Club pilots who race on grass fields want a small four-rotor racing aircraft, a 250-class quadcopter, that arrives ready to bind and fly. They hit gates and the ground every weekend, so a bent part must not scrap the rest. They want a low body that keeps grass off the electronics from the sides. They fly in dry weather for a few minutes at a time, with full throttle in bursts. They bring their own battery and small camera, which ride on top. Some owners later fit slower motors with larger propellers.

It is a middle-priced product. The maker is a small builder with a general workshop for sheet, machining, woodwork, printing and moulding, outside board makers and finishers, and the usual catalogue suppliers.

| Need | Target or limit |
|---|---|
| Yearly number | 200 |
| Motor-to-motor diagonal | 250 mm class, within 5 mm |
| Propellers | 5 inch supplied; room for 6 inch |
| Mass without battery and camera | 290 g at most |
| Battery and camera | 0.2 kg together |
| Supply | pilot's three-cell pack, 11.1 V, XT60 plug |
| Power at full throttle | 355 W |
| Static thrust | at least 3 times flying weight |
| Body height over its fastenings, without motors, battery, strap and aerial | 26 mm at most |
| Set-up | by USB lead, body closed |
| Repair | a bent arm changed with hand tools, no soldering |

## Design

## What the race asks of the frame

At 290 g plus 0.2 kg the craft weighs 4.8 N, so three times its weight is 14.4 N, or 3.6 N a rotor. I size the structure for 4.4 N a rotor. At that thrust the battery and camera press on the top plate with about 7 N (0.2 kg × 17.6 N / 0.49 kg); I take 8 N. The harder case is a crash, which arrives at a motor and bends its arm.

## Where the rotors go

Six inch propellers are 152.4 mm across, so neighbouring motors need more than that between them. Hole play can bring two arms about 4 mm nearer to each other, so 155 mm, with 2.6 mm between the tips, is too little. At 160 mm the tips pass 7.6 mm apart. The class diagonal then limits the rest.

| Choice | Taken | Alternative | Why the alternative loses |
|---|---|---|---|
| Rotor pattern | 160 mm fore and aft, 196 mm across | Square, 178 mm | Leaves 51 mm between the left and right 5 inch discs, against 69 mm, for the body and battery |
| Arms | Four alike, bolted on | Arms and bottom plate in one | One bent arm scraps the whole plate |
| Body | Two plates on a closed wall | Plates on open pillars | Grass reaches the boards from the sides |
| Wall | Four prints | One moulded ring | 200 a year does not repay a mould, and a broken nose would cost the whole ring |

The diagonal is √(160² + 196²) = 253 mm. Five inch tips pass 33 mm apart, and their discs stay about 10 mm outside the plates in plan.

## Driving a 5 inch propeller without gears

I choose 1806 outrunners of 2,400 rpm per volt, with 5 x 3 propellers directly on them. The torque constant is 60 / (2π × 2,400) = 4 mN m per ampere. At 8 A, less 0.5 A idle, that gives 0.03 N m; 12 A for a moment gives 0.046 N m. Four motors at 8 A draw 32 A, or 355 W.

For 4.4 N the ideal disc needs 53 W (4.4 N × 12 m/s of induced flow). The shaft gives 66 W at an estimated 21,000 rpm. That asks 80% of a small propeller, which is optimistic, so thrust needs a bench test.

The 16 A speed controllers have twice the steady current. They read rotor position from the idle phase, so there is no encoder. Diagonal pairs turn alike. All motors are wired the same way, and two controllers are set to reverse.

## An arm that breaks late

The arm is 3 mm sheet, 106.5 mm long. Its most stressed section lies across the outer root holes, 78.5 mm from the motor: 20.2 mm less two 3.2 mm holes leaves 13.8 mm, a section modulus of 20.7 mm³.

- Thrust: 4.4 × 78.5 / 20.7 = 17 MPa.
- Break in carbon laminate, taking 500 MPa in bending along the fibres: 500 × 20.7 / 78.5 = about 132 N at the motor. 7075-T6 would yield at about 127 N. Laminate can crack sooner from a hole, so an arm must be broken on test.
- Bending under thrust: about 0.34 mm, taking 50 GPa and a mean width of 18.5 mm.

With about 28 g at its tip the arm rings near 110 Hz. Hover is about 10,900 rpm, or 180 Hz, so the rotors pass the resonance below hover.

Each arm has two M3 bolts, about 15 mm apart on a diagonal. Hole play there lets a motor wander about 2 mm. The arms are therefore set to the 160 x 196 pattern before tightening.

## Paying for metal in grams

The plates and arms hold about 47 cm³: 130 g in 7075, about 75 g in carbon laminate. I choose laminate. 7075 is easier to supply: 1,200 flat pieces a year could be laser-cut from ordinary sheet, while laminate must be bought in and routed with dust control. But in 7075 the craft would come to about 335 g, 45 g over the limit.

| Piece | Material | Process | What it asks of the shape |
|---|---|---|---|
| Two plates, 1.5 mm | Carbon laminate | Routed, edges sanded | Flat; one pattern for top and bottom; no slot under 1.2 mm, for a 1 mm cutter |
| Four arms, 3 mm | Carbon laminate | The same | Flat; one pattern for four corners, cut along the fibres |
| Front, rear, left, right spacers | PETG | Printed | Arm recesses and lead slots open downward, so those pieces print upside down |
| Camera mount, four controller covers | PETG | Printed | The mount prints on its foot, the covers on their roofs |
| Four speed controllers, flight controller, power board | FR4 | Etched, reflowed | Outlines to suit arms and body |
| Motors, adapters, propellers, receiver, regulator | As supplied | Bought | Standard hole patterns |
| Screws, nuts | Steel; nylon at the boards | Bought | M3 frame, M2 motors |

## Eleven millimetres inside

The receiver is 10 mm thick on 1 mm of foam tape, so the plates stand 11.4 mm apart. With two 1.5 mm plates the body is 14.4 mm. Bolt heads add 3 mm below, where the craft stands on them, and bolt ends 5.6 mm above: 23 mm in all.

The camera mount sits on the top plate under the four front nuts. Its foot is 1 mm thick, so the bolts still pass their nuts by 0.6 mm, and its deck ends level with the bolts. A 16 mm strap from the box goes under the deck and round the camera, which would otherwise have to share the battery's strap.

The side spacers stop 0.2 mm short of the bottom plate. Without that gap the long bolts could close on the wall and leave the arms to the short bolts alone.

The sheet conducts, so the flight controller and power board stand on 3 mm nylon spacers and their wire ends are clipped to 1.5 mm. A tab on the flight controller brings its USB socket flush with the right wall, so the plug's grip stays outside.

## Thirty-two amperes through a small tail

Two 14 AWG leads enter the rear wall through slots, with a tie inside against pulls. The power board splits the supply to the four controllers and a 5 V regulator; capacitors and a suppressor on it take the surge of plugging in. Supply and throttle wires pass under printed hoods over the arms. The flight controller's leads end in plugs of three widths, so the 5 V supply cannot go into an output. There is no fuse or switch: pulling the plug isolates everything.

The speed controllers lie on the arms, outside the wall, where tape alone would leave them to the grass. Each has a printed cover. A smear of silicone under its walls keeps it from sliding along the arm, and a cable tie round both holds it down. Its roof is slotted and its ends are open, for the propeller's wash and the leads.

## Building and mending

1. Screw each motor to its arm and the adapter to the motor, solder the controller, try the direction, then wrap the controller and stick it down. Set its cover over it in silicone and tie it.
2. Put the arms on the bottom plate, with the long bolts as pins. Set the pattern, tighten the short bolts to 0.8 N m and take the pins out.
3. Fit receiver, regulator and soldered power board.
4. Lower the spacers over the wires, then slide in the flight controller.
5. Thread the strap, lay the camera mount on the top plate, close the body with eight long bolts, check directions and fit the propellers.

To change a bare arm, open the body and lift the side spacer off the short bolt's nut. On the right, the flight controller comes out first. The motor unscrews from below. With the cover's tie cut and the cover pulled off its silicone, the controller peels off, still wired. Spare ties and tape pads belong in the box but aren't in the parts list yet; a tie holds the cover until it is set in silicone again.

## Check against the brief

| Target | Verdict |
|---|---|
| 200 a year | Not shown: no piece made for this craft needs a mould, but the machine hours for 1,200 routed and 1,800 printed pieces are still to be worked out |
| 250 mm diagonal | Met: 253 mm |
| 5 inch, room for 6 inch | Met: 33 mm between 5 inch tips and 7.6 mm between 6 inch tips. A knock that shifts two arms within their hole play can take about 4 mm of that. At equal speed a 6 inch propeller needs about 2.5 times the torque, so it needs the slower motor |
| 290 g | Not shown yet: 325 g with metal plates and arms, less 55 g for laminate, plus 10 g for the covers, the camera mount and its strap, is 280 g. That is an estimate only 10 g under the limit, so a complete craft must be weighed before release |
| 0.2 kg on top | To be tested at 8 N; one strap holds the battery, and another holds the camera on its mount |
| 11.1 V, XT60 | Met: male XT60 plug, 11.1 V motors, and a regulator that takes 7 to 21 V |
| 355 W | Calculated at 8 A a motor; to be tested. Moments at 12 A draw 533 W and exceed it: open until the controllers limit the current or the buyer allows the peak |
| 3 times weight | To be tested: 17.6 N / 4.7 N = 3.7 if each rotor gives 4.4 N. Below 3.6 N a rotor, the motor or propeller must change |
| 26 mm height | Met: 23 mm |
| USB, body closed | Met: the socket sits flush in a 13 x 7.4 mm window in the right wall |
| Arm change | Met, but slow: the body must be opened |
| Bursts of full throttle | To be tested: motors and controllers rely on propeller wash and would overheat in still air, and the covers keep some of the wash from the controllers |
| Side protection | Partly met: the wall shields the boards inside, and covers shield the speed controllers along both sides of the arms. The outer end of each cover is open round the motor leads, with only tape behind it. Seven 4.5 x 1.4 mm notches at the foot of each side wall and the USB window are open too. The covers need end walls slotted for the leads, the notches closing and the window a cap. Slots in the plates let water in |
| Middle price | Not costed |
| Ready to bind and fly | Missed as drawn: the camera mount's deck covers the receiver's bind button, and needs a hole above it |

In a crash the thin plate may give round the arm bolts before the arm breaks. That also needs a test, so it isn't shown that a bent part spares the rest. If the plate gives first, it must be thicker or the arm weaker.

design.py (build123d, millimetres) builds the pieces and their assembly, and ends with product, the parts list, where each made piece names the folder of its shop programs. Its other words: bodies: what moves as one, the first standing still; joins: how the copies of a body hold; joints: a tree, each at 0 in the pose drawn; cables: drawn only; order: each copy with the way it comes from, and how far; show: about six seconds of the product at work; in_place: wound, tied or threaded where it sits; carries: the load of its use; yearly: how many are made in a year; spec: the ratings, loads, sizes and flows of such a product; drives: what moves each axis; tools: tool points with their payload; balances: it walks, flies, swims or balances. Part 1 of 2:

FILE: design.py
"""Slim 250 racing quadcopter: two plates on a printed spacer, four arms, three kinds of board, and bought 1806 outrunners with 5 x 3 propellers."""

import math

from build123d import *


# Rotor pattern. +x is the nose and +y the left side; a corner is (sign of x, sign of y).
MOTOR_X, MOTOR_Y = 80, 98  # 6 inch propellers pass each other too, whatever the play of the arms
ARM_SWEEP = 22
ROTORS = {"front left": (1, 1), "front right": (1, -1), "rear right": (-1, -1), "rear left": (-1, 1)}
CORNERS = list(ROTORS.values())
BLADE_ANGLES = (-30, 33, -35, 19)
BELL_ANGLES = (30, 60, 30, 20)
UPWARD = {name: sx * -sy for name, (sx, sy) in ROTORS.items()}  # +1 lifts turning anticlockwise, seen from above

# Body plates
PLATE_T = 1.5
PLATE_QUARTER = [(91.4, 0), (87.6, 22.8), (67.2, 24.3), (42.2, 33), (28.2, 24.5)]
PLATE_CORNER_R = 2
BOLT_HOLE = 3.2
END_BOLT = (80.7, 15.4)
SPARE_HOLE, SPARE_HOLES = 2.5, [(29.8, 16.7), (22, 22)]
NOSE_HOLE_X = 75.2
WINDOW_CORNER_R = 1.2
MIDDLE_WINDOW = (21.5, 18.5)
END_WINDOW_X, END_WINDOW = 63.4, (13.8, 7.6)
TIE_SLOT_Y, TIE_SLOT = 10, (13.4, 1.5)
TAB_SLOT_Y, TAB_SLOT, TAB_RELIEF = 9, (1.8, 6.6), (3.8, 1.2)
VENT_SLOTS, VENT_SLOT_L = [(18.3, 1.5), (25.7, 2.5), (33.5, 2.5)], 18
STRAP_SLOT_Y, STRAP_SLOT = 20.4, (23.5, 2)
STACK_PITCH, STACK_SLOT = 30.5, (5.6, 3.2)  # 30.5 mm flight controller pattern

# Arms: u runs outward from the motor axis, v across
ARM_T = 3
ROOT_OUTER_U, ROOT_INNER_U, ROOT_END_U, ROOT_V = -78.5, -87.7, -91.5, 6
ARM_HALF = [(15, 7.5, 5), (6, 12.2, 12), (-8.5, 12.2, 8), (-14.5, 8.2, 4), (ROOT_END_U, 10.5, 5.5)]  # u, v, corner radius
ARM_HOLE_U, ARM_HOLE = -24.5, 4
CLIP_HOLE = 5
FOOT_RADII, M2_HOLE = (6, 8), 2.2  # 12 and 16 mm motor foot
ARM_VENT_R = 6.8

# Printed spacer
SPACER_H, SPACER_INSET, SPACER_WALL = 11.4, 0.7, 2.4
SEAM_X, SEAM_GAP = PLATE_QUARTER[2][0], 0.4
PRINT_HOLE, BOSS_R, ARM_PLAY = 3.4, 3.6, 0.4
SEAT_W, END_WALL = 25, 3
SEAT_PINCH = 0.2  # the side walls stop short of the bottom plate, so that the long bolts clamp the arms
NUT_ROOM = (8, 10)  # clears the tightened M3 nut of an arm, however its flats stand
HOOD_U, HOOD_FOOT, HOOD_TOP, HOOD_WALL = (-75.4, -65), 20.6, 15.2, 1.4
WIRE_WAY = 6.4
USB_X, USB_WINDOW_Z, USB_WINDOW = 1, 6.3, (13, 7.4)
USB_MOUTH_Y = SPACER_INSET - PLATE_QUARTER[-1][1]  # USB mini-B, flush with the wall: the plug's 10.6 x 8.5 grip stays outside
NOTCH, NOTCH_PITCH, NOTCH_COUNT = (4.5, 1.4), 7.9, 7
LEAD_SLOT, LEAD_PITCH, LEAD_Y = 3.8, 7.2, -1.5
ANTENNA_HOLE, ANTENNA_Y, ANTENNA_Z = 2, -8.4, 13.5

# Printed camera mount, under the four front nuts
CAMERA_X, CAMERA_DECK, CAMERA_STRAP_WAY = 63, (24, 24, 5.6), (17, 3.6)  # the deck ends level with the bolts
CAMERA_FOOT_R, CAMERA_FOOT_T = 4, 1

# Levels above the floor: the craft stands on its M3 bolt heads
BOTTOM_Z = 3
FLOOR_Z = BOTTOM_Z + PLATE_T
ARM_TOP_Z = FLOOR_Z + ARM_T
ROOF_Z = FLOOR_Z + SPACER_H
TOP_Z = ROOF_Z + PLATE_T

# Bought 1806 motor with its propeller adapter; heights are from the top of the arm
MOTOR_D = 23
BASE_FOOT_D, BASE_CONE_H, BASE_H = 21, 3, 5.2
BASE_FLOOR, DISH_D, COLLAR_D, TUBE_H = 3, 20.6, 7.4, 13.3
BASE_WINDOW_R, BASE_WINDOW_ARC, BASE_WINDOW_H, LEAD_EXIT_ANGLE = 4.6, 52, 4.2, 45
STATOR_Z, STATOR_H, STATOR_D, STATOR_BORE, TEETH = 6, 6, 18, 6.5, 12
YOKE_D, TOOTH_W, SHOE_T, SLOT_MOUTH, COIL_END = 8.6, 1.2, 0.7, 1, 1.1
MAGNETS, MAGNET_ARC, AIR_GAP = 14, 21, 0.25
RING_Z, RING_H, RING_BORE = 5.6, 7.2, 21.2
CAP_Z = STATOR_Z + STATOR_H
RING_TOP = RING_Z + RING_H
CAP_CEILING, CAP_RIM_TOP, CAP_TOP = 13.6, 13.8, 16.6
CAP_BORE, FLANGE_D = 18.8, 13.4
SPOKES, SPOKE_W, SPOKE_END_H, SPOKE_GROOVE_W = 4, 4.6, 0.7, 1.6
SHAFT_D, SHAFT_PLAY, SHAFT_ENDS = 2, 0.1, (-1.6, 19)
CLIP_GROOVE_D, CLIP_D, CLIP_T = 1.5, 4, 0.4  # DIN 6799
FLANGE_H, FLANGE_FLOOR, HEAD_POCKET_W = 3.1, 1, 4
ADAPTER_SCREW_R, PILOT_DEPTH = 4.9, 4
STUD_D, STUD_PITCH, STUD_H, STUD_THREAD = 5, 0.8, 12.8, 8.5  # M5 propeller seat
EDGE = 0.3

# Bought 5 x 3 propeller, about the middle of its hub
HUB_D, HUB_H, HUB_BORE, HUB_DRAFT = 10.6, 6, 5.1, 1
TRAILING_EDGE = 0.2
AEROFOIL = [(0.7, 0.52), (0.35, 0.8), (0.12, 0.6), (0.03, 0.3), (0, 0), (0.04, -0.18), (0.15, -0.2), (0.5, -0.16)]  # share of the chord and of the thickness, round the nose
BLADE_ROOT = (3.6, (3, 0.9), (-3.6, -1.3), 2.4)  # radius, leading edge (y, z), trailing edge (y, z), thickness
BLADE = [(9, (7, 2), (-6, -2.3), 1.9), (15.5, (7.5, 2.2), (-5.9, -2.5), 1.8), (22, (8, 2.3), (-5.6, -2.6), 1.7), (28.5, (8.3, 2.3), (-5.3, -2.5), 1.5),
         (35, (8.2, 2.2), (-4.9, -2.2), 1.4), (41.5, (7.6, 1.9), (-4.5, -1.7), 1.2), (48, (6.5, 1.6), (-4.1, -1.1), 1.1), (54.5, (4.9, 1.4), (-3.7, -0.4), 0.9),
         (61, (2.7, 1.3), (-3.2, 0.3), 0.7)]
BLADE_TIP = (63.2, (1.2, 1.2), (-2.2, 0.6), 0.5)

# Boards and what they stand on
TAPE_T, THIN_TAPE_T, BOARD_CORNER_R = 1, 0.5, 1
BOARD_LIFT = 3  # nylon spacers: wire ends, clipped to 1.5, stay clear of the conducting plate
ESC_U, ESC, ESC_LIFT = -56.5, (27, 12.6, 1), 1.7
ESC_WRAP, WRAP_LAP, SLEEVE_WALL = (28, 5.2), (7, 0.25), 0.3
ESC_PAD_U, ESC_PHASE_V, ESC_SUPPLY_V, ESC_SIGNAL_V = 11.7, 4.2, 4.4, 1.1
COVER_U, COVER, COVER_WALL = -53.4, (22, 17.4, 7.6), 1.2  # printed, from the hood's end to the wrap's
COVER_SLOT, COVER_SLOT_PITCH, COVER_TIE_W = (18, 2), 4, 19
FC, FC_CORNER_R, FC_SOCKET_Y = (36, 36, 1.6), 2.5, 8
USB_TAB_W, USB_OVERHANG = 12, 1.1  # a tab of the board carries the socket into its window
POWER_X, POWER_BOARD = -51.5, (53, 18, 1.6)
POWER_SCREWS = [(-NOSE_HOLE_X, 0), *((-VENT_SLOTS[-1][0], y) for y in (-6.2, 6.2))]  # in the plate's tail hole and last cross slot
BATTERY_PAD, BATTERY_PAD_HOLE, FRONT_PAD_X, FRONT_PAD_PITCH, REAR_PAD_U = (-69.5, 4.6), 2.5, -28, 4, -99
REGULATOR_PADS = [(-60.4, 6), (-59.2, 7.6)]  # plus and minus
REGULATOR_AT, REGULATOR = (-69.5, 14.5), (13, 10, 3)
RECEIVER_X, RECEIVER = 67.5, (36, 21, 10)
SIGNAL_PLUG = (2, 2.8)
PLUG_WAYS = {"signal": 2, "receiver": 3, "supply": 4}  # each kind of lead has a plug of its own width
ESC_Z = ARM_TOP_Z + THIN_TAPE_T + ESC_LIFT
BOARD_Z = FLOOR_Z + BOARD_LIFT
POWER_TOP_Z = BOARD_Z + POWER_BOARD[2]

# Wires, by their outside diameter
BATTERY_WIRE, BRANCH_WIRE, PHASE_WIRE, SIGNAL_WIRE, ANTENNA_WIRE = 3.4, 1.7, 2, 0.8, 1.1
LEAD_Z = POWER_TOP_Z + BATTERY_WIRE / 2
LEAD_EXIT_Z, TAIL_R = 2.2, 6.8  # the phase wires leave the motor side by side
LEAD_BEND_R = 4 * PHASE_WIRE
MOTOR_SLEEVE_R, MOTOR_SLEEVE = 12.5, (10, 3 * PHASE_WIRE + 2 * SLEEVE_WALL, PHASE_WIRE + 2 * SLEEVE_WALL)
TIE_AT, TIE_BAND, TIE_HEAD = (-32.5, 6, 3.4, 32), (1.8, 0.7), 2.6  # u, v toward the waist, height, angle
RELIEF_X = -85.2  # a tie behind the rear wall takes a pull on the battery leads

# XT60 plug
PLUG_AT, PLUG_ANGLE, PLUG_DROOP = (-112, 0.6, 8.8), -7, 5
PLUG, PLUG_BEVEL, PLUG_WALL = (16, 15.6, 8.1), 2.6, 0.8
PLUG_GRIP_X, PLUG_GRIP, PLUG_RIM = -4.5, (5, 9, 0.3), 1
PLUG_PIN_D, PLUG_CUP_L, PLUG_SOCKET_L, PLUG_SLEEVE = 3.5, 4, 8, (13, 4.6)

# Battery strap, as (y, z)
STRAP_W, STRAP_T = 20, 1.2
STRAP_ARCH = [(2, 28), (16.5, -93), (50, -50)]  # radius and turn of each arc, from the right slot up
TONGUE_TURN = 26
BUCKLE_FOOT, BUCKLE_WIRE = (26, 25.5), 2.4
WELD_DOT, WELD_PITCH, WELD_DOTS, WELD_DEPTH = 1, 2.2, (8, 2), 0.3  # the seam that closes the eye round the buckle

ON_FLOOR = (Align.CENTER, Align.CENTER, Align.MIN)
HANGING = (Align.CENTER, Align.CENTER, Align.MAX)


def arm_place(corner, z=0):
    """An arm's own frame: on the motor axis, with x pointing outward along the arm."""
    sx, sy = corner
    return Pos(sx * MOTOR_X, sy * MOTOR_Y, z) * Rot(0, 0, sy * (90 - sx * ARM_SWEEP))


def on_arm(corner, u, v, z=0):
    return (arm_place(corner) * Pos(u, v, z)).position


def waist(corner):
    """The sign of v on the side of an arm that faces the waist."""
    return corner[0] * corner[1]


def fourfold(x, y):
    return [(sx * x, sy * y) for sx, sy in CORNERS]


def turned(points):
    """The half section of a round piece, from (radius, height) points."""
    with BuildSketch(Plane.XZ) as section:
        with BuildLine():
            Polyline(*points, close=True)
        make_face()
    return section.sketch


def sector(inner, outer, arc):
    """A piece of a ring, centred on +x."""
    with BuildSketch() as piece:
        Circle(outer)
        Circle(inner, mode=Mode.SUBTRACT)
        reach = 2 * outer
        spread = reach * math.tan(math.radians(arc / 2))
        Polygon((0, 0), (reach, -spread), (reach, spread), align=None, mode=Mode.INTERSECT)
    return piece.sketch


# Frame


def body_outline(inset=0):
    front = [(x, -y) for x, y in PLATE_QUARTER[:0:-1]] + PLATE_QUARTER
    with BuildSketch() as outline:
        Polygon(*front, *[(-x, -y) for x, y in front], align=None)
        if inset:
            offset(amount=-inset, kind=Kind.INTERSECTION)
        fillet(outline.vertices(), PLATE_CORNER_R)
    return outline.sketch


def arm_outline():
    corners = [(u, -v, r) for u, v, r in ARM_HALF[::-1]] + ARM_HALF
    with BuildSketch() as outline:
        Polygon(*[(u, v) for u, v, r in corners], align=None)
        for u, v, r in corners:
            fillet(outline.vertices().sort_by_distance((u, v))[0], r)
    return outline.sketch


def plate_holes():
    """The drilled holes of a body plate, by diameter."""
    roots = [on_arm(c, u, v) for c in CORNERS for u in (ROOT_OUTER_U, ROOT_INNER_U) for v in (-ROOT_V, ROOT_V)]
    return {BOLT_HOLE: [(p.X, p.Y) for p in roots] + fourfold(*END_BOLT),
            SPARE_HOLE: [p for hole in SPARE_HOLES for p in fourfold(*hole)] + [(NOSE_HOLE_X, 0), (-NOSE_HOLE_X, 0)]}


def make_plate():
    with BuildPart() as plate:
        extrude(body_outline(), PLATE_T)
        with BuildSketch():
            RectangleRounded(*MIDDLE_WINDOW, WINDOW_CORNER_R)
            with GridLocations(2 * END_WINDOW_X, 0, 2, 1):
                RectangleRounded(*END_WINDOW, WINDOW_CORNER_R)
            with Locations(*fourfold(END_WINDOW_X, TIE_SLOT_Y)):
                SlotOverall(*TIE_SLOT)
            with Locations(*fourfold(NOSE_HOLE_X, TAB_SLOT_Y)):
                Rectangle(*TAB_SLOT)
                with GridLocations(0, TAB_SLOT[1], 1, 2):
                    SlotOverall(*TAB_RELIEF)
            for x, width in VENT_SLOTS:
                with GridLocations(2 * x, 0, 2, 1):
                    SlotOverall(VENT_SLOT_L, width, rotation=90)
            with GridLocations(0, 2 * STRAP_SLOT_Y, 1, 2):
                SlotOverall(*STRAP_SLOT)
            with PolarLocations(STACK_PITCH / math.sqrt(2), 4, start_angle=45):
                SlotOverall(*STACK_SLOT)
        extrude(amount=PLATE_T, mode=Mode.SUBTRACT)
        for d, places in plate_holes().items():
            with Locations(*places):
                Hole(d / 2)
    return plate.part


def arm_holes():
    """The round holes of an arm, by diameter."""
    roots = [(u, v) for u in (ROOT_OUTER_U, ROOT_INNER_U) for v in (-ROOT_V, ROOT_V)]
    vents = fourfold(*[ARM_VENT_R / math.sqrt(2)] * 2)  # cooling air leaves the motor base here
    return {BOLT_HOLE: roots + vents, ARM_HOLE: [(ARM_HOLE_U, 0)], CLIP_HOLE: [(0, 0)]}


def make_arm():
    with BuildPart() as arm:
        extrude(arm_outline(), ARM_T)
        with BuildSketch():  # the slots take the motor foot either way round
            with PolarLocations(sum(FOOT_RADII) / 2, 4):
                SlotCenterToCenter(FOOT_RADII[1] - FOOT_RADII[0], M2_HOLE)
        extrude(amount=ARM_T, mode=Mode.SUBTRACT)
        for d, places in arm_holes().items():
            with Locations(*places):
                Hole(d / 2)
    return arm.part


def short_bolt_place(corner):
    """The arm's inner bolt, across the diagonal from its long one."""
    return arm_place(corner) * Pos(ROOT_INNER_U, -waist(corner) * ROOT_V)


def hood_section(corner, wall):
    """A hood across its arm, less the wall: it stands on the arm and ends flush with the spacer's top."""
    lean = (HOOD_FOOT - HOOD_TOP) / 2 / (SPACER_H - ARM_T)
    foot, top, height = HOOD_FOOT / 2 - wall, HOOD_TOP / 2 - wall + lean * wall, SPACER_H - wall
    with BuildSketch(arm_place(corner) * Plane.YZ.offset(HOOD_U[0]).location) as section:
        Polygon((-foot, ARM_T), (foot, ARM_T), (top, height), (-top, height), align=None)
    return section.sketch


def make_side_spacer(side):
    """The wall of one side (+1 left, -1 right), with two arm seats and their hoods."""
    corners = [(1, side), (-1, side)]
    arms, nuts = [arm_place(c) for c in corners], [short_bolt_place(c) for c in corners]
    outer, inner, root = body_outline(SPACER_INSET), body_outline(SPACER_INSET + SPACER_WALL), arm_outline()
    hoods, tunnels = ([hood_section(c, wall) for c in corners] for wall in (0, HOOD_WALL))
    seat_u, (waist_x, waist_y), (_, root_v, root_r) = ROOT_OUTER_U - BOSS_R, PLATE_QUARTER[-1], ARM_HALF[-1]
    with BuildPart() as spacer:
        with BuildSketch():
            add(outer)
            add(inner, mode=Mode.SUBTRACT)
            with Locations(*arms), Locations((seat_u, 0)):  # seat blocks
                Rectangle(HOOD_U[1] - seat_u, SEAT_W, align=(Align.MIN, Align.CENTER))
            with Locations(*arms):
                add(root)
            for c in corners:  # gussets from the waist to the seats
                tips = [Vector(c[0] * waist_x, side * (waist_y - SPACER_INSET - SPACER_WALL)), *(on_arm(c, u, waist(c) * ROOT_V) for u in (ROOT_END_U, HOOD_U[1]))]
                Polygon(*tips[::-waist(c)], align=None)
            add(outer, mode=Mode.INTERSECT)
            Rectangle(2 * SEAM_X - SEAM_GAP, MOTOR_Y, align=(Align.CENTER, Align.MIN if side > 0 else Align.MAX), mode=Mode.INTERSECT)
        extrude(amount=SPACER_H)
        split(bisect_by=Plane.XY.offset(SEAT_PINCH))
        for hood, tunnel in zip(hoods, tunnels):
            extrude(hood, HOOD_U[1] - HOOD_U[0])
            extrude(tunnel, HOOD_U[1] - HOOD_U[0], mode=Mode.SUBTRACT)
        with BuildSketch():  # recesses for the arm roots, square at their inner ends
            with Locations(*arms):
                add(root)
                with Locations((ROOT_END_U, 0)):
                    Rectangle(root_r, 2 * root_v, align=(Align.MIN, Align.CENTER))
            offset(amount=ARM_PLAY)
        extrude(amount=ARM_T, mode=Mode.SUBTRACT)
        with BuildSketch(), Locations(*nuts):
            Rectangle(*NUT_ROOM)
        extrude(amount=SPACER_H - HOOD_WALL, mode=Mode.SUBTRACT)
        with Locations(*arms):
            with Locations(((ROOT_END_U + HOOD_U[1]) / 2, 0)):
                Box(HOOD_U[1] - ROOT_END_U, WIRE_WAY, SPACER_H - HOOD_WALL, align=ON_FLOOR, mode=Mode.SUBTRACT)
            with Locations((ROOT_OUTER_U, -ROOT_V), (ROOT_OUTER_U, ROOT_V)):
                Cylinder(PRINT_HOLE / 2, SPACER_H, align=ON_FLOOR, mode=Mode.SUBTRACT)
        with BuildSketch(Plane.XZ):
            with GridLocations(NOTCH_PITCH, 0, NOTCH_COUNT, 1), Locations((0, NOTCH[1] / 2)):
                Rectangle(*NOTCH)
            if side < 0:
                with Locations((USB_X, USB_WINDOW_Z)):
                    window = Rectangle(*USB_WINDOW)
                chamfer(window.vertices().group_by(Axis.Y)[0], 2 * EDGE)  # the sill is printed as a bridge
        extrude(amount=-side * waist_y, mode=Mode.SUBTRACT)
    return spacer.part


def make_left_spacer():
    return make_side_spacer(1)


def make_right_spacer():
    return make_side_spacer(-1)


def make_end_spacer(end):
    """The wall of one end (+1 front, -1 rear), with two corner bosses."""
    outer, inner = body_outline(SPACER_INSET), body_outline(SPACER_INSET + END_WALL)
    nose = PLATE_QUARTER[0][0]
    with BuildPart() as spacer:
        with BuildSketch():
            add(outer)
            add(inner, mode=Mode.SUBTRACT)
            with Locations(*[(x + math.copysign(BOSS_R, x), y + math.copysign(BOSS_R, y)) for x, y in fourfold(*END_BOLT)]):
                RectangleRounded(4 * BOSS_R, 4 * BOSS_R, BOSS_R)
            add(outer, mode=Mode.INTERSECT)
            with Locations((end * (SEAM_X + SEAM_GAP / 2 + nose / 2), 0)):
                Rectangle(nose, MOTOR_Y, mode=Mode.INTERSECT)
        extrude(amount=SPACER_H)
        with Locations(*fourfold(*END_BOLT)):
            Hole(PRINT_HOLE / 2)
        if end < 0:
            with BuildSketch(Plane.YZ.offset(-nose)):  # slots that drop over the soldered battery leads, and the antenna's hole
                with Locations((LEAD_Y, 0)), GridLocations(LEAD_PITCH, 0, 2, 1):
                    SlotCenterToCenter(2 * (LEAD_Z - FLOOR_Z), LEAD_SLOT, rotation=90)
                with Locations((ANTENNA_Y, ANTENNA_Z - FLOOR_Z)):
                    Circle(ANTENNA_HOLE / 2)
            extrude(amount=nose - END_BOLT[0], mode=Mode.SUBTRACT)
    return spacer.part


def make_front_spacer():
    return make_end_spacer(1)


def make_rear_spacer():
    return make_end_spacer(-1)




def make_camera_mount():
    """A foot under the four front nuts, and a deck that leaves a way for the camera's strap."""
    (x, y), arm_bolt = END_BOLT, on_arm((1, 1), ROOT_OUTER_U, ROOT_V)
    bolts = [(x, -y), (x, y), (arm_bolt.X, arm_bolt.Y), (arm_bolt.X, -arm_bolt.Y)]
    with BuildPart() as mount:
        with BuildSketch():
            Polygon(*bolts, align=None)
            offset(amount=CAMERA_FOOT_R)
        extrude(amount=CAMERA_FOOT_T)
        with Locations((CAMERA_X, 0)):
            Box(*CAMERA_DECK, align=ON_FLOOR)
            Box(CAMERA_STRAP_WAY[0], MOTOR_Y, CAMERA_STRAP_WAY[1], align=ON_FLOOR, mode=Mode.SUBTRACT)
        with Locations(*bolts):
            Cylinder(PRINT_HOLE / 2, CAMERA_FOOT_T, align=ON_FLOOR, mode=Mode.SUBTRACT)
    return mount.part


def foot_holes():
    near, far = FOOT_RADII
    return [(far, 0), (0, near), (-far, 0), (0, -near)]


def adapter_holes():
    return [place.position for place in PolarLocations(ADAPTER_SCREW_R, SPOKES)]


def make_motor_base():
    """Four legs under a thin rim; the leads leave by one of the windows between them."""
    bore, tube = (SHAFT_D + SHAFT_PLAY) / 2, STATOR_BORE / 2
    section = turned([(bore, 0), (BASE_FOOT_D / 2, 0), (MOTOR_D / 2, BASE_CONE_H), (MOTOR_D / 2, BASE_H - EDGE), (MOTOR_D / 2 - EDGE, BASE_H),
                      (DISH_D / 2, BASE_H), (DISH_D / 2, BASE_FLOOR), (COLLAR_D / 2, BASE_FLOOR), (COLLAR_D / 2, STATOR_Z), (tube, STATOR_Z),
                      (tube, TUBE_H), (bore, TUBE_H)])
    window = sector(BASE_WINDOW_R, MOTOR_D, BASE_WINDOW_ARC)
    with BuildPart() as base:
        revolve(section, Axis.Z)
        with BuildSketch(), PolarLocations(0, 4, start_angle=LEAD_EXIT_ANGLE):
            add(window)
        extrude(amount=BASE_WINDOW_H, mode=Mode.SUBTRACT)
        with Locations(*foot_holes()):  # tapped M2
            Cylinder(1, BASE_FLOOR, align=ON_FLOOR, mode=Mode.SUBTRACT)
    return base.part


def make_stator():
    with BuildPart() as stator:
        with BuildSketch(Plane.XY.offset(STATOR_Z)):
            Circle(STATOR_D / 2)
            Circle(STATOR_D / 2 - SHOE_T, mode=Mode.SUBTRACT)
            with PolarLocations(STATOR_D / 2, TEETH, start_angle=180 / TEETH):
                Rectangle(3 * SHOE_T, SLOT_MOUTH, mode=Mode.SUBTRACT)
            with PolarLocations(0, TEETH):
                Rectangle((STATOR_D - SHOE_T) / 2, TOOTH_W, align=(Align.MIN, Align.CENTER))
            Circle(YOKE_D / 2)
            Circle(STATOR_BORE / 2, mode=Mode.SUBTRACT)
        extrude(amount=STATOR_H)
    return stator.part


def make_winding():
    """Twelve coils, their links under the stack, and three tails in the base's lead exit."""
    inner, outer = YOKE_D / 2 + 0.3, STATOR_D / 2 - SHOE_T - 0.4
    middle, low = STATOR_Z + STATOR_H / 2, STATOR_Z - COIL_END
    with BuildPart() as coil:
        for r in (inner, outer):
            with BuildSketch(Plane.YZ.offset(r)), Locations((0, middle)):
                RectangleRounded(2 * r * math.tan(math.pi / TEETH) - 0.2, STATOR_H + 2 * COIL_END, 1)
        loft()
        with Locations((0, 0, middle)):
            Box(STATOR_D, TOOTH_W, STATOR_H, mode=Mode.SUBTRACT)
    with BuildPart() as winding:
        with BuildSketch(Plane.XY.offset(low - 0.2)):
            Circle(TAIL_R + 0.7)
            Circle(TAIL_R - 1.6, mode=Mode.SUBTRACT)
        extrude(amount=0.7)
        with PolarLocations(0, TEETH):
            add(coil.part)
        with PolarLocations(TAIL_R, 1, start_angle=LEAD_EXIT_ANGLE), Locations((-0.45, 0, LEAD_EXIT_Z)), GridLocations(0, PHASE_WIRE, 1, 3):
            Cylinder(0.45, low - LEAD_EXIT_Z, align=ON_FLOOR)
    return winding.part


def make_rotor_ring():
    """The steel ring with its magnets."""
    magnet = sector(STATOR_D / 2 + AIR_GAP, (RING_BORE + MOTOR_D) / 4, MAGNET_ARC)
    with BuildPart() as ring:
        with BuildSketch(Plane.XY.offset(RING_Z)):
            Circle(MOTOR_D / 2)
            Circle(RING_BORE / 2, mode=Mode.SUBTRACT)
        extrude(amount=RING_H)
        with BuildSketch(Plane.XY.offset(STATOR_Z)), PolarLocations(0, MAGNETS):
            add(magnet)
        extrude(amount=STATOR_H)
    return ring.part


def make_bell_cap():
    """A flat rim and a hub, joined by sloping spokes that are each a pair of ribs."""
    bore, hub, inner, spigot, rim = SHAFT_D / 2, FLANGE_D / 2, CAP_BORE / 2, RING_BORE / 2, MOTOR_D / 2
    cone = turned([(bore, CAP_CEILING), (rim - EDGE, CAP_CEILING), (rim - EDGE, CAP_RIM_TOP + SPOKE_END_H), (hub, CAP_TOP), (bore, CAP_TOP)])
    band = turned([(inner, CAP_Z), (spigot, CAP_Z), (spigot, RING_TOP), (rim, RING_TOP), (rim, CAP_RIM_TOP - EDGE), (rim - EDGE, CAP_RIM_TOP), (inner, CAP_RIM_TOP)])
    with BuildPart() as cap:
        revolve(cone, Axis.Z)
        with BuildSketch():
            Circle(hub - EDGE)
            with PolarLocations(rim / 2, SPOKES):
                Rectangle(rim, SPOKE_W)
        extrude(amount=CAP_TOP, mode=Mode.INTERSECT)
        with BuildSketch(), PolarLocations(rim, SPOKES):
            SlotOverall(2 * (rim - hub - EDGE), SPOKE_GROOVE_W)
        extrude(amount=CAP_TOP, mode=Mode.SUBTRACT)
        revolve(band, Axis.Z)
        with Locations(*adapter_holes()):  # tapped M2
            Cylinder(1, CAP_TOP, align=ON_FLOOR, mode=Mode.SUBTRACT)
    return cap.part


def make_shaft():
    low, high = SHAFT_ENDS
    journal, groove = SHAFT_D / 2, CLIP_GROOVE_D / 2
    section = turned([(0, low), (journal - EDGE, low), (journal, low + EDGE), (journal, -SHAFT_PLAY - CLIP_T), (groove, -SHAFT_PLAY - CLIP_T), (groove, -SHAFT_PLAY),
                      (journal, -SHAFT_PLAY), (journal, high - EDGE), (journal - EDGE, high), (0, high)])
    with BuildPart() as shaft:
        revolve(section, Axis.Z)
    return shaft.part


def make_clip():
    with BuildPart() as clip:
        with BuildSketch():
            Circle(CLIP_D / 2)
            Circle(CLIP_GROOVE_D / 2, mode=Mode.SUBTRACT)
            Polygon((0, -0.6), (CLIP_D / 2, -0.8), (CLIP_D / 2, 0.8), (0, 0.6), align=None, mode=Mode.SUBTRACT)
        extrude(amount=CLIP_T)
    return clip.part


def make_adapter():
    """Drawn from the face that sits on the cap; the shaft's end centres it."""
    stud, top, pilot = STUD_D / 2, FLANGE_H + STUD_H, (SHAFT_D + SHAFT_PLAY / 2) / 2
    section = turned([(pilot + EDGE, 0), (FLANGE_D / 2, 0), (FLANGE_D / 2, FLANGE_H - EDGE), (FLANGE_D / 2 - EDGE, FLANGE_H), (stud, FLANGE_H),
                      (stud, top - 2 * EDGE), (stud - 2 * EDGE, top), (0, top), (0, PILOT_DEPTH), (pilot, PILOT_DEPTH), (pilot, EDGE)])
    with BuildPart() as adapter:
        revolve(section, Axis.Z)
        with BuildSketch(Plane.XY.offset(FLANGE_FLOOR)):
            with PolarLocations(ADAPTER_SCREW_R + HEAD_POCKET_W / 2, SPOKES):
                SlotCenterToCenter(HEAD_POCKET_W, HEAD_POCKET_W)
        extrude(amount=FLANGE_H, mode=Mode.SUBTRACT)
        with Locations(*adapter_holes()):
            Cylinder(M2_HOLE / 2, FLANGE_FLOOR, align=ON_FLOOR, mode=Mode.SUBTRACT)
    return adapter.part


# Propellers, bought


def aerofoil(row, hand):
    """A flat-bottomed blade section, with a round nose and a thin trailing edge."""
    radius, (nose_y, nose_z), (tail_y, tail_z), thickness = row
    nose, tail, land = Vector(hand * nose_y, nose_z), Vector(hand * tail_y, tail_z), Vector(0, TRAILING_EDGE / 2)
    points = [tail + land, *(nose + (tail - nose) * along + Vector(0, rise * thickness) for along, rise in AEROFOIL), tail - land]
    with BuildSketch(Plane.YZ.offset(radius)) as section:
        with BuildLine():
            Spline(*points)
            Line(points[-1], points[0])
        make_face()
    return section.sketch.face()


def make_blade(hand):
    root, *sections, tip = (aerofoil(row, hand) for row in (BLADE_ROOT, *BLADE, BLADE_TIP))
    with BuildPart() as blade:
        loft(sections)
        loft([root, sections[0]], ruled=True)
        loft([sections[-1], tip], ruled=True)
    return blade.part


def make_propeller(hand):
    """Hand +1 lifts when it turns anticlockwise, seen from above; -1 clockwise."""
    bore, half = HUB_BORE / 2, HUB_H / 2
    lean = half * math.tan(math.radians(HUB_DRAFT))
    hub = turned([(bore, EDGE - half), (bore + EDGE, -half), (HUB_D / 2 - lean, -half), (HUB_D / 2, 0), (HUB_D / 2 - lean, half), (bore, half)])
    blade = make_blade(hand)
    with BuildPart() as propeller:
        revolve(hub, Axis.Z)
        with PolarLocations(0, 2):
            add(blade)
    return propeller.part


def make_propeller_cw():
    return make_propeller(-1)


def make_propeller_ccw():
    return make_propeller(1)


# Boards, bare


def make_speed_controller():
    with BuildPart() as board:
        with BuildSketch():
            RectangleRounded(*ESC[:2], BOARD_CORNER_R)
        extrude(amount=ESC[2])
    return board.part


def make_flight_controller():
    with BuildPart() as board:
        with BuildSketch() as outline:
            RectangleRounded(*FC[:2], FC_CORNER_R)
            with Locations((USB_X, USB_MOUTH_Y + USB_OVERHANG)):
                Rectangle(USB_TAB_W, FC[1] / 2, align=(Align.CENTER, Align.MIN))
            fillet([v for v in outline.vertices() if abs(v.X - USB_X) < USB_TAB_W], BOARD_CORNER_R / 2)
        extrude(amount=FC[2])
        with Locations(*fourfold(STACK_PITCH / 2, STACK_PITCH / 2)):
            Hole(BOLT_HOLE / 2)
    return board.part


def make_power_board():
    with BuildPart() as board:
        with BuildSketch():
            RectangleRounded(*POWER_BOARD[:2], BOARD_CORNER_R)
        extrude(amount=POWER_BOARD[2])
        with Locations(*[(x - POWER_X, y) for x, y in POWER_SCREWS]):
            Hole(M2_HOLE / 2)
        with Locations((BATTERY_PAD[0] - POWER_X, 0)), GridLocations(0, 2 * BATTERY_PAD[1], 1, 2):
            Hole(BATTERY_PAD_HOLE / 2)
    return board.part


def branch_pad(corner, pole):
    """Where a speed controller's plus (+1) or minus (-1) wire meets the power board."""
    if corner[0] < 0:
        return on_arm(corner, REAR_PAD_U, pole * FRONT_PAD_PITCH / 2, POWER_TOP_Z)
    return Vector(FRONT_PAD_X, (corner[1] + pole / 2) * FRONT_PAD_PITCH, POWER_TOP_Z)


# Bought parts


def make_cap_screw(d, length, head, key):
    """ISO 4762."""
    with BuildPart() as screw:
        Cylinder(head / 2, d, align=ON_FLOOR)
        chamfer(screw.edges().sort_by(Axis.Z)[-1], d / 10)
        Cylinder(d / 2, length, align=HANGING)
        chamfer(screw.edges().sort_by(Axis.Z)[0], d / 8)
        with BuildSketch(Plane.XY.offset(d)):
            RegularPolygon(key / 2, 6, major_radius=False)
        extrude(amount=-0.55 * d, mode=Mode.SUBTRACT)
    return screw.part


def make_nylon_screw(d, length, head, height):
    with BuildPart() as screw:
        Cylinder(head / 2, height, align=ON_FLOOR)
        fillet(screw.edges().sort_by(Axis.Z)[-1], height / 2)
        Cylinder(d / 2, length, align=HANGING)
        with Locations((0, 0, height)), PolarLocations(0, 2, angular_range=180):
            Box(d, d / 4, height / 2, align=HANGING, mode=Mode.SUBTRACT)
    return screw.part


def make_nut(d, flats, body, height):
    """A hexagon nut; what stands above the hexagon is the crown that holds the nylon insert."""
    corner, bevel, crown = flats / math.sqrt(3), 0.06 * flats, 0.47 * flats
    crest = [(crown, body), (crown, height - bevel), (crown - bevel, height), (d / 2, height)] if height > body else [(d / 2, body)]
    section = turned([(d / 2, 0), (flats / 2 - 0.05, 0), (corner + 0.05, bevel), (corner + 0.05, body - bevel), (flats / 2 - 0.05, body), *crest])
    with BuildPart() as nut:
        revolve(section, Axis.Z)
        with BuildSketch():
            RegularPolygon(corner, 6)
        extrude(amount=height, mode=Mode.INTERSECT)
    return nut.part


def make_board_spacer(outer, bore):
    with BuildPart() as spacer:
        Cylinder(outer / 2, BOARD_LIFT, align=ON_FLOOR)
        Hole(bore / 2)
    return spacer.part


def make_block(size, corner):
    with BuildPart() as block:
        with BuildSketch():
            RectangleRounded(*size[:2], corner)
        extrude(amount=size[2])
    return block.part


def make_receiver():
    with BuildPart() as receiver:
        Box(*RECEIVER, align=ON_FLOOR)
        fillet(receiver.edges().filter_by(Axis.Z), 2)
        chamfer(receiver.edges().group_by(Axis.Z)[-1], 0.6)
        with Locations((-RECEIVER[0] / 4, 0, RECEIVER[2])):  # bind button
            Cylinder(1.5, 1, align=HANGING, mode=Mode.SUBTRACT)
    return receiver.part


def make_sleeve(length, width, height, corner):
    """Shrunk tube along x, on z = 0."""
    with BuildPart() as sleeve:
        with BuildSketch(Plane.YZ), Locations((0, height / 2)):
            RectangleRounded(width, height, corner)
            RectangleRounded(width - 2 * SLEEVE_WALL, height - 2 * SLEEVE_WALL, corner - SLEEVE_WALL, mode=Mode.SUBTRACT)
        extrude(amount=length / 2, both=True)
    return sleeve.part


def make_controller_wrap():
    """The tape's last turn laps over the phase wires' joints."""
    (length, height), (lap, step), width = ESC_WRAP, WRAP_LAP, ESC[1] + 2 * SLEEVE_WALL
    turns = make_sleeve(length, width, height, 1.4)
    with BuildPart() as wrap:
        add(turns)
        with BuildSketch(Plane.YZ.offset(length / 2)):
            RectangleRounded(width + 2 * step, height + step, 1.4, align=(Align.CENTER, Align.MIN))
            with Locations((0, height / 2)):
                RectangleRounded(width - SLEEVE_WALL, height - SLEEVE_WALL, 1.2, mode=Mode.SUBTRACT)
        extrude(amount=-lap)
    return wrap.part


def make_cable_tie(wide, high):
    """Round wires that lie side by side."""
    width, band = TIE_BAND
    with BuildPart() as tie:
        with BuildSketch(Plane.YZ):
            SlotOverall(wide + 2 * band, high + 2 * band)
            SlotOverall(wide, high, mode=Mode.SUBTRACT)
        extrude(amount=width / 2, both=True)
        with Locations((0, wide / 2 + TIE_HEAD / 2 + band / 2, 0)):
            Box(TIE_HEAD, TIE_HEAD, TIE_HEAD)
    return tie.part


def make_controller_cover():
    """Two walls and a slotted roof that stand on the arm, open at both ends."""
    length, width, height = COVER
    with BuildPart() as cover:
        Box(length, width, height, align=ON_FLOOR)
        Box(length, width - 2 * COVER_WALL, height - COVER_WALL, align=ON_FLOOR, mode=Mode.SUBTRACT)
        with BuildSketch(), GridLocations(0, COVER_SLOT_PITCH, 1, 3):
            SlotOverall(*COVER_SLOT)
        extrude(amount=height, mode=Mode.SUBTRACT)
    return cover.part


def make_cover_tie():
    """Round an arm and its cover; drawn from the top of the arm."""
    (width, band), high = TIE_BAND, ARM_T + COVER[2]
    middle = high / 2 - ARM_T
    with BuildPart() as tie:
        with BuildSketch(Plane.YZ), Locations((0, middle)):
            RectangleRounded(COVER_TIE_W + 2 * band, high + 2 * band, band)
            Rectangle(COVER_TIE_W, high, mode=Mode.SUBTRACT)
        extrude(amount=width / 2, both=True)
        with Locations((0, COVER_TIE_W / 2 + TIE_HEAD / 2 + band / 2, middle)):
            Box(TIE_HEAD, TIE_HEAD, TIE_HEAD)
    return tie.part


def make_plug():
    """XT60 housing, from its back face toward -x; the minus side is bevelled."""
    length, width, height = PLUG
    with BuildSketch(Plane.YZ) as outline:
        Rectangle(width, height)
        chamfer(outline.vertices().group_by(Axis.X)[-1], PLUG_BEVEL)
        fillet(outline.vertices(), 1)
    with BuildPart() as plug:
        extrude(outline.sketch, -length)
        for face, depth in ((-length, PLUG_SOCKET_L), (0, -PLUG_RIM)):  # the socket, and the rim round the solder cups
            with BuildSketch(Plane.YZ.offset(face)):
                add(outline.sketch_local)
                offset(amount=-PLUG_WALL)
            extrude(amount=depth, mode=Mode.SUBTRACT)
        with Locations(*[(PLUG_GRIP_X, 0, side * (height - PLUG_GRIP[2]) / 2) for side in (-1, 1)]):  # finger grips
            Box(*PLUG_GRIP, mode=Mode.SUBTRACT)
        with BuildSketch(Plane.YZ), GridLocations(LEAD_PITCH, 0, 2, 1):
            Circle(PLUG_PIN_D / 2)
        extrude(amount=-length, mode=Mode.SUBTRACT)
    return plug.part


def make_plug_pin():
    with BuildPart() as pin:
        with BuildSketch(Plane.YZ.offset(PLUG_CUP_L)):
            Circle(PLUG_PIN_D / 2)
        extrude(amount=1 - PLUG[0] - PLUG_CUP_L)
        fillet(pin.edges().sort_by(Axis.X)[0], 1)
    return pin.part


def make_plug_sleeve():
    length, d = PLUG_SLEEVE
    with BuildPart() as sleeve:
        with BuildSketch(Plane.YZ):
            Circle(d / 2)
            Circle(PLUG_PIN_D / 2 - 0.02, mode=Mode.SUBTRACT)  # shrunk onto the solder cup
        extrude(amount=length)
    return sleeve.part


def strap_arch():
    """The strap's middle line over the top plate, arc by arc."""
    point, way, arcs = Vector(-STRAP_SLOT_Y, TOP_Z - STRAP_T / 2), Vector(0, 1), []
    for radius, turn in STRAP_ARCH:
        arcs.append(JernArc(point, way, radius, turn).edge())
        point, way = arcs[-1] @ 1, arcs[-1] % 1
    return arcs


def buckle_bars():
    last = strap_arch()[-1]
    return Vector(*BUCKLE_FOOT), last @ 1 + (last % 1).rotate(Axis.Z, -90) * (BUCKLE_WIRE + STRAP_T) / 2


def make_strap():
    """Loop tape: from the buckle down through the left slot, under the plate, up through the right slot and over to the buckle."""
    arch, bars = strap_arch(), buckle_bars()
    under, eye = ROOF_Z - STRAP_T / 2, (BUCKLE_WIRE + STRAP_T) / 2
    foot = FilletPolyline(bars[0] + Vector(-eye, 0), (STRAP_SLOT_Y, TOP_Z + 1), (STRAP_SLOT_Y, under), (-STRAP_SLOT_Y, under), arch[0] @ 0, radius=0.8)
    band = Face(Wire([*foot.edges(), *arch]).offset_2d(STRAP_T / 2))
    tail = foot.edges().sort_by(Axis.Y)[-1]
    middle, way = tail @ 0.6, tail % 0
    seam = Plane((0, middle.X, middle.Y), x_dir=(1, 0, 0), z_dir=(0, way.Y, -way.X)).offset(STRAP_T / 2)
    with BuildPart() as strap:
        with BuildSketch(Plane.YZ):
            add(band)
            with Locations(*bars):
                Circle(BUCKLE_WIRE / 2 + STRAP_T + 0.05)
                Circle(BUCKLE_WIRE / 2, mode=Mode.SUBTRACT)
        extrude(amount=STRAP_W / 2, both=True)
        with BuildSketch(seam), GridLocations(WELD_PITCH, WELD_PITCH, *WELD_DOTS):
            Circle(WELD_DOT / 2)
        extrude(amount=-WELD_DEPTH, mode=Mode.SUBTRACT)
    return strap.part


def make_strap_tongue():
    """The hook tape that folds back from the buckle onto the loop tape, with a round end."""
    _, side, top = strap_arch()
    first = 1 - TONGUE_TURN / abs(STRAP_ARCH[1][1])
    spots = [(side, first), (side, (1 + first) / 2), (top, 0), (top, 0.5), (top, 1)]
    inner, outer = ([arc @ s + (arc % s).rotate(Axis.Z, 90) * gap for arc, s in spots] for gap in (STRAP_T / 2, 1.5 * STRAP_T))
    tip, way = outer[0], (outer[2] - outer[0]).normalized()
    with BuildPart() as tongue:
        with BuildSketch(Plane.YZ):
            with BuildLine():
                for face in (inner, outer):
                    ThreePointArc(*face[:3])
                    ThreePointArc(*face[2:])
                Line(inner[0], outer[0])
                Line(inner[-1], outer[-1])
            make_face()
        extrude(amount=STRAP_W / 2, both=True)
        with BuildSketch(Plane((0, tip.X, tip.Y), x_dir=(1, 0, 0), z_dir=(0, -way.Y, way.X))):
            Rectangle(2 * STRAP_W, STRAP_W)
            with Locations((0, STRAP_W / 2 + 0.5)):
                Circle(STRAP_W / 2 + 0.2, mode=Mode.SUBTRACT)
        extrude(amount=STRAP_W / 4, both=True, mode=Mode.SUBTRACT)
    return tongue.part


def make_buckle():
    low, high = (Vector(0, bar.X, bar.Y) for bar in buckle_bars())
    plane = Plane((low + high) / 2, x_dir=(1, 0, 0), z_dir=Vector(1, 0, 0).cross(high - low))
    with BuildSketch(plane) as frame:
        RectangleRounded(STRAP_W + 2 * BUCKLE_WIRE, (high - low).length, BUCKLE_WIRE)
    path = frame.sketch.wire()
    with BuildPart() as buckle:
        with BuildSketch(Plane(path @ 0, z_dir=path % 0)):
            Circle(BUCKLE_WIRE / 2)
        sweep(path=path)
    return buckle.part

# Places

ARMS = [arm_place(c, FLOOR_Z) for c in CORNERS]
BASES = [arm_place(c, ARM_TOP_Z) * Rot(0, 0, 180 - 45 * waist(c) - LEAD_EXIT_ANGLE) for c in CORNERS]  # the leads leave toward the waist
BELLS = [Pos(sx * MOTOR_X, sy * MOTOR_Y, ARM_TOP_Z) * Rot(0, 0, angle) for (sx, sy), angle in zip(CORNERS, BELL_ANGLES)]
PROPELLERS = [Pos(sx * MOTOR_X, sy * MOTOR_Y, ARM_TOP_Z + CAP_TOP + FLANGE_H + HUB_H / 2) * Rot(0, 0, angle) for (sx, sy), angle in zip(CORNERS, BLADE_ANGLES)]
LONG_BOLTS = [arm_place(c) * Pos(ROOT_OUTER_U, waist(c) * ROOT_V) for c in CORNERS] + [Pos(*p) for p in fourfold(*END_BOLT)]
SHORT_BOLTS = [short_bolt_place(c) for c in CORNERS]
STACK = [Pos(*p) for p in fourfold(STACK_PITCH / 2, STACK_PITCH / 2)]
POWER_POSTS = [Pos(*p) for p in POWER_SCREWS]
LEAD_EXITS = [base * Rot(0, 0, LEAD_EXIT_ANGLE) * Pos(0, 0, LEAD_EXIT_Z) for base in BASES]
TIES = [arm_place(c, ARM_TOP_Z) * Pos(TIE_AT[0], waist(c) * TIE_AT[1], TIE_AT[2]) * Rot(0, 0, waist(c) * TIE_AT[3]) for c in CORNERS]
PLUG_PLACE = Pos(*PLUG_AT) * Rot(0, 0, PLUG_ANGLE) * Rot(0, -PLUG_DROOP, 0)
POLES = [PLUG_PLACE * Pos(0, side * LEAD_PITCH / 2) for side in (-1, 1)]  # plus, minus
FROM_BELOW = Rot(180, 0, 0)
SOCKET_Z = BOARD_Z + FC[2] + SIGNAL_PLUG[1] / 2
SOCKET_X = FC[0] / 2 + SIGNAL_PLUG[0] / 2

if __name__ == "__main__":
    plate, arm, base, stator, winding = make_plate(), make_arm(), make_motor_base(), make_stator(), make_winding()
    cap, ring, shaft, adapter, clip = make_bell_cap(), make_rotor_ring(), make_shaft(), make_adapter(), make_clip()
    clockwise, anticlockwise = make_propeller_cw(), make_propeller_ccw()
    long_bolt, short_bolt = make_cap_screw(3, 20, 5.5, 2.5), make_cap_screw(3, 10, 5.5, 2.5)
    motor_screw, adapter_screw = make_cap_screw(2, 6, 3.8, 1.5), make_cap_screw(2, 4, 3.8, 1.5)
    lock_nut, prop_nut = make_nut(3, 5.5, 2.4, 4), make_nut(5, 8, 4.7, 6.2)
    standoff, nylon_screw, nylon_nut = make_board_spacer(5.5, BOLT_HOLE), make_nylon_screw(3, 10, 5.6, 2.4), make_nut(3, 5.5, 2.4, 2.4)
    small_standoff, small_screw, small_nut = make_board_spacer(5, M2_HOLE), make_nylon_screw(2, 8, 4, 1.6), make_nut(2, 4, 1.6, 1.6)
    esc, esc_wrap = make_speed_controller(), make_controller_wrap()
    esc_cover, cover_tie = make_controller_cover(), make_cover_tie()
    esc_tape, motor_sleeve, tie = make_block((20, 10, THIN_TAPE_T), 1), make_sleeve(*MOTOR_SLEEVE, 1.2), make_cable_tie(3 * PHASE_WIRE, PHASE_WIRE)
    pin, plug_sleeve = make_plug_pin(), make_plug_sleeve()
    signal_plug, receiver_plug, supply_plug = (make_block((SIGNAL_PLUG[0], ways + 2, SIGNAL_PLUG[1]), 0.3) for ways in PLUG_WAYS.values())
    assembly = Compound(children=[
        Pos(0, 0, BOTTOM_Z) * plate,  # Bottom plate-1
        Pos(0, 0, ROOF_Z) * plate,  # Top plate-1
        *[place * arm for place in ARMS],  # Arm
        Pos(0, 0, FLOOR_Z) * make_front_spacer(),  # Front spacer-1
        Pos(0, 0, FLOOR_Z) * make_rear_spacer(),  # Rear spacer-1
        Pos(0, 0, FLOOR_Z) * make_left_spacer(),  # Left spacer-1
        Pos(0, 0, FLOOR_Z) * make_right_spacer(),  # Right spacer-1
        Pos(0, 0, TOP_Z) * make_camera_mount(),  # Camera mount-1
        *[place * Pos(0, 0, BOTTOM_Z) * FROM_BELOW * long_bolt for place in LONG_BOLTS],  # Frame bolt
        *[place * Pos(0, 0, TOP_Z + (CAMERA_FOOT_T if place.position.X > 0 else 0)) * lock_nut for place in LONG_BOLTS],  # Frame nut
        *[place * Pos(0, 0, BOTTOM_Z) * FROM_BELOW * short_bolt for place in SHORT_BOLTS],  # Arm bolt
        *[place * Pos(0, 0, ARM_TOP_Z) * lock_nut for place in SHORT_BOLTS],  # Arm nut
        *[place * base for place in BASES],  # Motor base
        *[place * stator for place in BASES],  # Stator
        *[place * winding for place in BASES],  # Winding
        *[place * Pos(x, y, -ARM_T) * FROM_BELOW * motor_screw for place in BASES for x, y in foot_holes()],  # Motor screw
        *[place * cap for place in BELLS],  # Bell cap
        *[place * ring for place in BELLS],  # Rotor ring
        *[place * shaft for place in BELLS],  # Motor shaft
        *[place * Pos(0, 0, -SHAFT_PLAY - CLIP_T) * clip for place in BELLS],  # Shaft clip
        *[place * Pos(0, 0, CAP_TOP) * adapter for place in BELLS],  # Propeller adapter
        *[place * Pos(hole.X, hole.Y, CAP_TOP + FLANGE_FLOOR) * adapter_screw for place in BELLS for hole in adapter_holes()],  # Adapter screw
        PROPELLERS[0] * clockwise,  # Front left propeller-1
        PROPELLERS[1] * anticlockwise,  # Front right propeller-1
        PROPELLERS[2] * clockwise,  # Rear right propeller-1
        PROPELLERS[3] * anticlockwise,  # Rear left propeller-1
        *[place * Pos(0, 0, HUB_H / 2) * prop_nut for place in PROPELLERS],  # Propeller nut
        *[arm_place(c, ESC_Z) * Pos(ESC_U, 0) * esc for c in CORNERS],  # Speed controller
        *[arm_place(c, ARM_TOP_Z + THIN_TAPE_T) * Pos(ESC_U, 0) * esc_wrap for c in CORNERS],  # Controller wrap
        *[arm_place(c, ARM_TOP_Z) * Pos(ESC_U, 0) * esc_tape for c in CORNERS],  # Controller tape
        *[arm_place(c, ARM_TOP_Z) * Pos(COVER_U, 0) * esc_cover for c in CORNERS],  # Controller cover
        *[arm_place(c, ARM_TOP_Z) * Pos(COVER_U, 0) * cover_tie for c in CORNERS],  # Cover tie
        *[place * Pos(MOTOR_SLEEVE_R, 0, -MOTOR_SLEEVE[2] / 2) * motor_sleeve for place in LEAD_EXITS],  # Lead sleeve
        *[place * tie for place in TIES],  # Cable tie
        Pos(0, 0, BOARD_Z) * make_flight_controller(),  # Flight controller-1
        *[place * Pos(0, 0, FLOOR_Z) * standoff for place in STACK],  # Board spacer
        *[place * Pos(0, 0, BOTTOM_Z) * FROM_BELOW * nylon_screw for place in STACK],  # Board screw
        *[place * Pos(0, 0, BOARD_Z + FC[2]) * nylon_nut for place in STACK],  # Board nut
        *[Pos(x, y, BOARD_Z + FC[2]) * signal_plug for x, y in fourfold(SOCKET_X, FC_SOCKET_Y)],  # Signal plug
        Pos(SOCKET_X, 0, BOARD_Z + FC[2]) * receiver_plug,  # Receiver plug-1
        Pos(-SOCKET_X, 0, BOARD_Z + FC[2]) * supply_plug,  # Supply plug-1
        Pos(POWER_X, 0, BOARD_Z) * make_power_board(),  # Power board-1
        *[place * Pos(0, 0, FLOOR_Z) * small_standoff for place in POWER_POSTS],  # Power board spacer
        *[place * Pos(0, 0, BOTTOM_Z) * FROM_BELOW * small_screw for place in POWER_POSTS],  # Power board screw
        *[place * Pos(0, 0, POWER_TOP_Z) * small_nut for place in POWER_POSTS],  # Power board nut
        Pos(*REGULATOR_AT, FLOOR_Z + TAPE_T) * make_block(REGULATOR, 1),  # Regulator-1
        Pos(*REGULATOR_AT, FLOOR_Z) * make_block((*REGULATOR[:2], TAPE_T), 1),  # Regulator tape-1
        Pos(RECEIVER_X, 0, FLOOR_Z + TAPE_T) * make_receiver(),  # Receiver-1
        Pos(RECEIVER_X, 0, FLOOR_Z) * make_block((*RECEIVER[:2], TAPE_T), 2),  # Receiver tape-1
        PLUG_PLACE * make_plug(),  # Battery plug-1
        *[place * pin for place in POLES],  # Battery plug pin
        Pos(RELIEF_X, LEAD_Y, LEAD_Z) * make_cable_tie(LEAD_PITCH + BATTERY_WIRE, BATTERY_WIRE),  # Strain relief tie-1
        POLES[0] * plug_sleeve,  # Plus sleeve-1
        POLES[1] * plug_sleeve,  # Minus sleeve-1
        make_strap(),  # Battery strap-1
        make_strap_tongue(),  # Strap tongue-1
        make_buckle(),  # Strap buckle-1
    ])


# Wiring

RED, BLACK, BLUE, WHITE = "#d8301f", "#151515", "#1f4fae", "#e8e8e8"
FORWARD, BACK = (1, 0, 0), (-1, 0, 0)
OVER_BOARD_Z, SIGNAL_Z = 13.6, 12


def wire(d, colour, points, start=None, end=None):
    """A lead through points on the frame; at each point between its ends it follows the arc through that point and its neighbours."""
    points = [Vector(p) for p in points]
    legs = [b - a for a, b in zip(points, points[1:])]
    ways = [Vector(start or legs[0]), *(a / a.dot(a) + b / b.dot(b) for a, b in zip(legs, legs[1:])), Vector(end or legs[-1])]
    return {"d": d, "finish": f"{colour} rubber", "through": [["frame", list(p), list(w.normalized())] for p, w in zip(points, ways)]}


def at(place, x=0, y=0, z=0):
    return (place * Pos(x, y, z)).position


def phase_wires(corner, tie, lead_exit):
    """From the speed controller's three pads through the tie, round a bend and through the sleeve to the winding's tails."""
    pad_z, mouth, side = ESC_Z + ESC[2] + PHASE_WIRE / 2, MOTOR_SLEEVE_R + MOTOR_SLEEVE[0] / 2, waist(corner)
    for across, colour in enumerate((RED, BLACK, BLUE), -1):
        pad = on_arm(corner, ESC_U + ESC_PAD_U, across * ESC_PHASE_V, pad_z)
        tied = [at(tie, along, across * PHASE_WIRE) for along in (-TIE_BAND[0] / 2, TIE_BAND[0] / 2)]
        bend = [at(lead_exit * Pos(mouth, side * LEAD_BEND_R) * Rot(0, 0, side * turn), 0, -side * LEAD_BEND_R - across * PHASE_WIRE) for turn in (75, 50, 25)]
        motor = [at(lead_exit, r, -across * PHASE_WIRE) for r in (mouth, mouth - PHASE_WIRE, TAIL_R)]
        yield wire(PHASE_WIRE, colour, [pad, *tied, *bend, *motor], start=arm_place(corner).x_axis.direction)


def branch_wires(corner):
    """From the speed controller's supply pads through the hood to the power board; the front ones pass over the flight controller."""
    high, low = ESC_Z + ESC[2] + BRANCH_WIRE / 2, POWER_TOP_Z + BRANCH_WIRE / 2 + 0.1
    for colour, pole in ((RED, 1), (BLACK, -1)):
        v, pad = pole * FRONT_PAD_PITCH / 2, branch_pad(corner, pole) + Vector(0, 0, BRANCH_WIRE / 2)
        hood = [on_arm(corner, ESC_U - ESC_PAD_U, pole * ESC_SUPPLY_V, high), *(on_arm(corner, u, v, z) for u, z in ((HOOD_U[0], high - 0.5), (ROOT_OUTER_U - 1, high - 0.8), (ROOT_INNER_U, low), (ROOT_END_U, low)))]
        over = [(x, pad.Y / 2, OVER_BOARD_Z) for x in (25, 21, 15, -12, -20)] if corner[0] > 0 else []
        yield wire(BRANCH_WIRE, colour, [*hood, *over, pad])


def signal_wires(corner):
    """The throttle pair, from the speed controller to its socket on the flight controller."""
    sx, sy = corner
    for colour, pole in ((WHITE, 1), (BLACK, -1)):
        pad = on_arm(corner, ESC_U - ESC_PAD_U, pole * ESC_SIGNAL_V, ESC_Z + ESC[2] + SIGNAL_WIRE / 2)
        hood = [on_arm(corner, u, pole / 2, SIGNAL_Z) for u in (HOOD_U[0], ROOT_END_U + 7, ROOT_END_U)]
        plug = [(sx * x, sy * FC_SOCKET_Y + sx * pole / 2, SOCKET_Z) for x in (SOCKET_X + 3, FC[0] / 2)]
        yield wire(SIGNAL_WIRE, colour, [pad, *hood, (sx * (SOCKET_X + 19), sy * FC_SOCKET_Y + sx * pole / 2, OVER_BOARD_Z - 1), *plug])


def supply_wires():
    """Plug to power board, power board to regulator, regulator to flight controller."""
    (x, y), top = REGULATOR_AT, FLOOR_Z + TAPE_T + REGULATOR[2] + SIGNAL_WIRE / 2
    for colour, side, pole, pad in zip((RED, BLACK), (-1, 1), POLES, REGULATOR_PADS):
        wall = [(along, LEAD_Y + side * LEAD_PITCH / 2, LEAD_Z) for along in (RELIEF_X - END_WALL, RELIEF_X)]
        past_nut = [(along, side * BATTERY_PAD[1], LEAD_Z) for along in (-NOSE_HOLE_X, BATTERY_PAD[0])]
        yield wire(BATTERY_WIRE, colour, [at(pole, PLUG_CUP_L), at(pole, PLUG_SLEEVE[0]), *wall, *past_nut])
        feed = [(*pad, POWER_TOP_Z + SIGNAL_WIRE / 2), (pad[0] - 3.5, pad[1] + 2, POWER_TOP_Z + SIGNAL_WIRE), (x + side, y - 3 + side, top)]
        yield wire(SIGNAL_WIRE, colour, feed)
        over = [(-56, 7.5 + side / 2, OVER_BOARD_Z), (-46, 3.5 + side / 2, OVER_BOARD_Z), (-34, side / 2, SIGNAL_Z), (-SOCKET_X - 5, side / 2, SOCKET_Z), (-FC[0] / 2, side / 2, SOCKET_Z)]
        yield wire(SIGNAL_WIRE, colour, [(x, y + 2 + side, top), *over])


def radio_wires():
    """Ground, 5 V and the pulse train between receiver and flight controller, and the antenna."""
    face = RECEIVER_X - RECEIVER[0] / 2
    for colour, y in ((BLACK, -1), (RED, 0), (WHITE, 1)):
        yield wire(SIGNAL_WIRE, colour, [(face, y, SOCKET_Z), (FC[0] / 2, y, SOCKET_Z)])
    inside = [(face, ANTENNA_Y, OVER_BOARD_Z), (-20, ANTENNA_Y, OVER_BOARD_Z), *((-PLATE_QUARTER[0][0] + inward, ANTENNA_Y, ANTENNA_Z) for inward in (14, 5, 2))]
    yield wire(ANTENNA_WIRE, BLACK, [*inside, (-94.5, -7, 19), (-92, -6, 31.5), (-84.5, -6, 47), (-64.5, -6, 79)])


def copies(name, count):
    return [f"{name}-{k + 1}" for k in range(count)]


def of_motor(name, k, each=1):
    """The copies of a piece that belong to motor k."""
    return [f"{name}-{k * each + n + 1}" for n in range(each)]


MOTOR_FIXED, MOTOR_TURNING = ("Motor base", "Stator", "Winding"), ("Bell cap", "Rotor ring", "Motor shaft", "Shaft clip")


def rotor(k, name):
    singles = [f"{piece}-{k + 1}" for piece in (*MOTOR_TURNING, "Propeller adapter", "Propeller nut")]
    return [*singles, f"{name.capitalize()} propeller-1", *of_motor("Adapter screw", k, SPOKES)]


def arm_joins(k):
    n = k + 1
    return [[f"Controller wrap-{n}", f"Speed controller-{n}", "glue"], [f"Controller wrap-{n}", f"Controller tape-{n}", "glue"], [f"Controller tape-{n}", f"Arm-{n}", "glue"],
            [f"Cover tie-{n}", f"Arm-{n}", "tie"], [f"Controller cover-{n}", f"Arm-{n}", "glue"]]  # silicone under the cover's walls


def put(what, way=(0, 0, 1), travel=30):
    return {"put": what if isinstance(what, list) else [what], "from": list(way), "travel": travel}
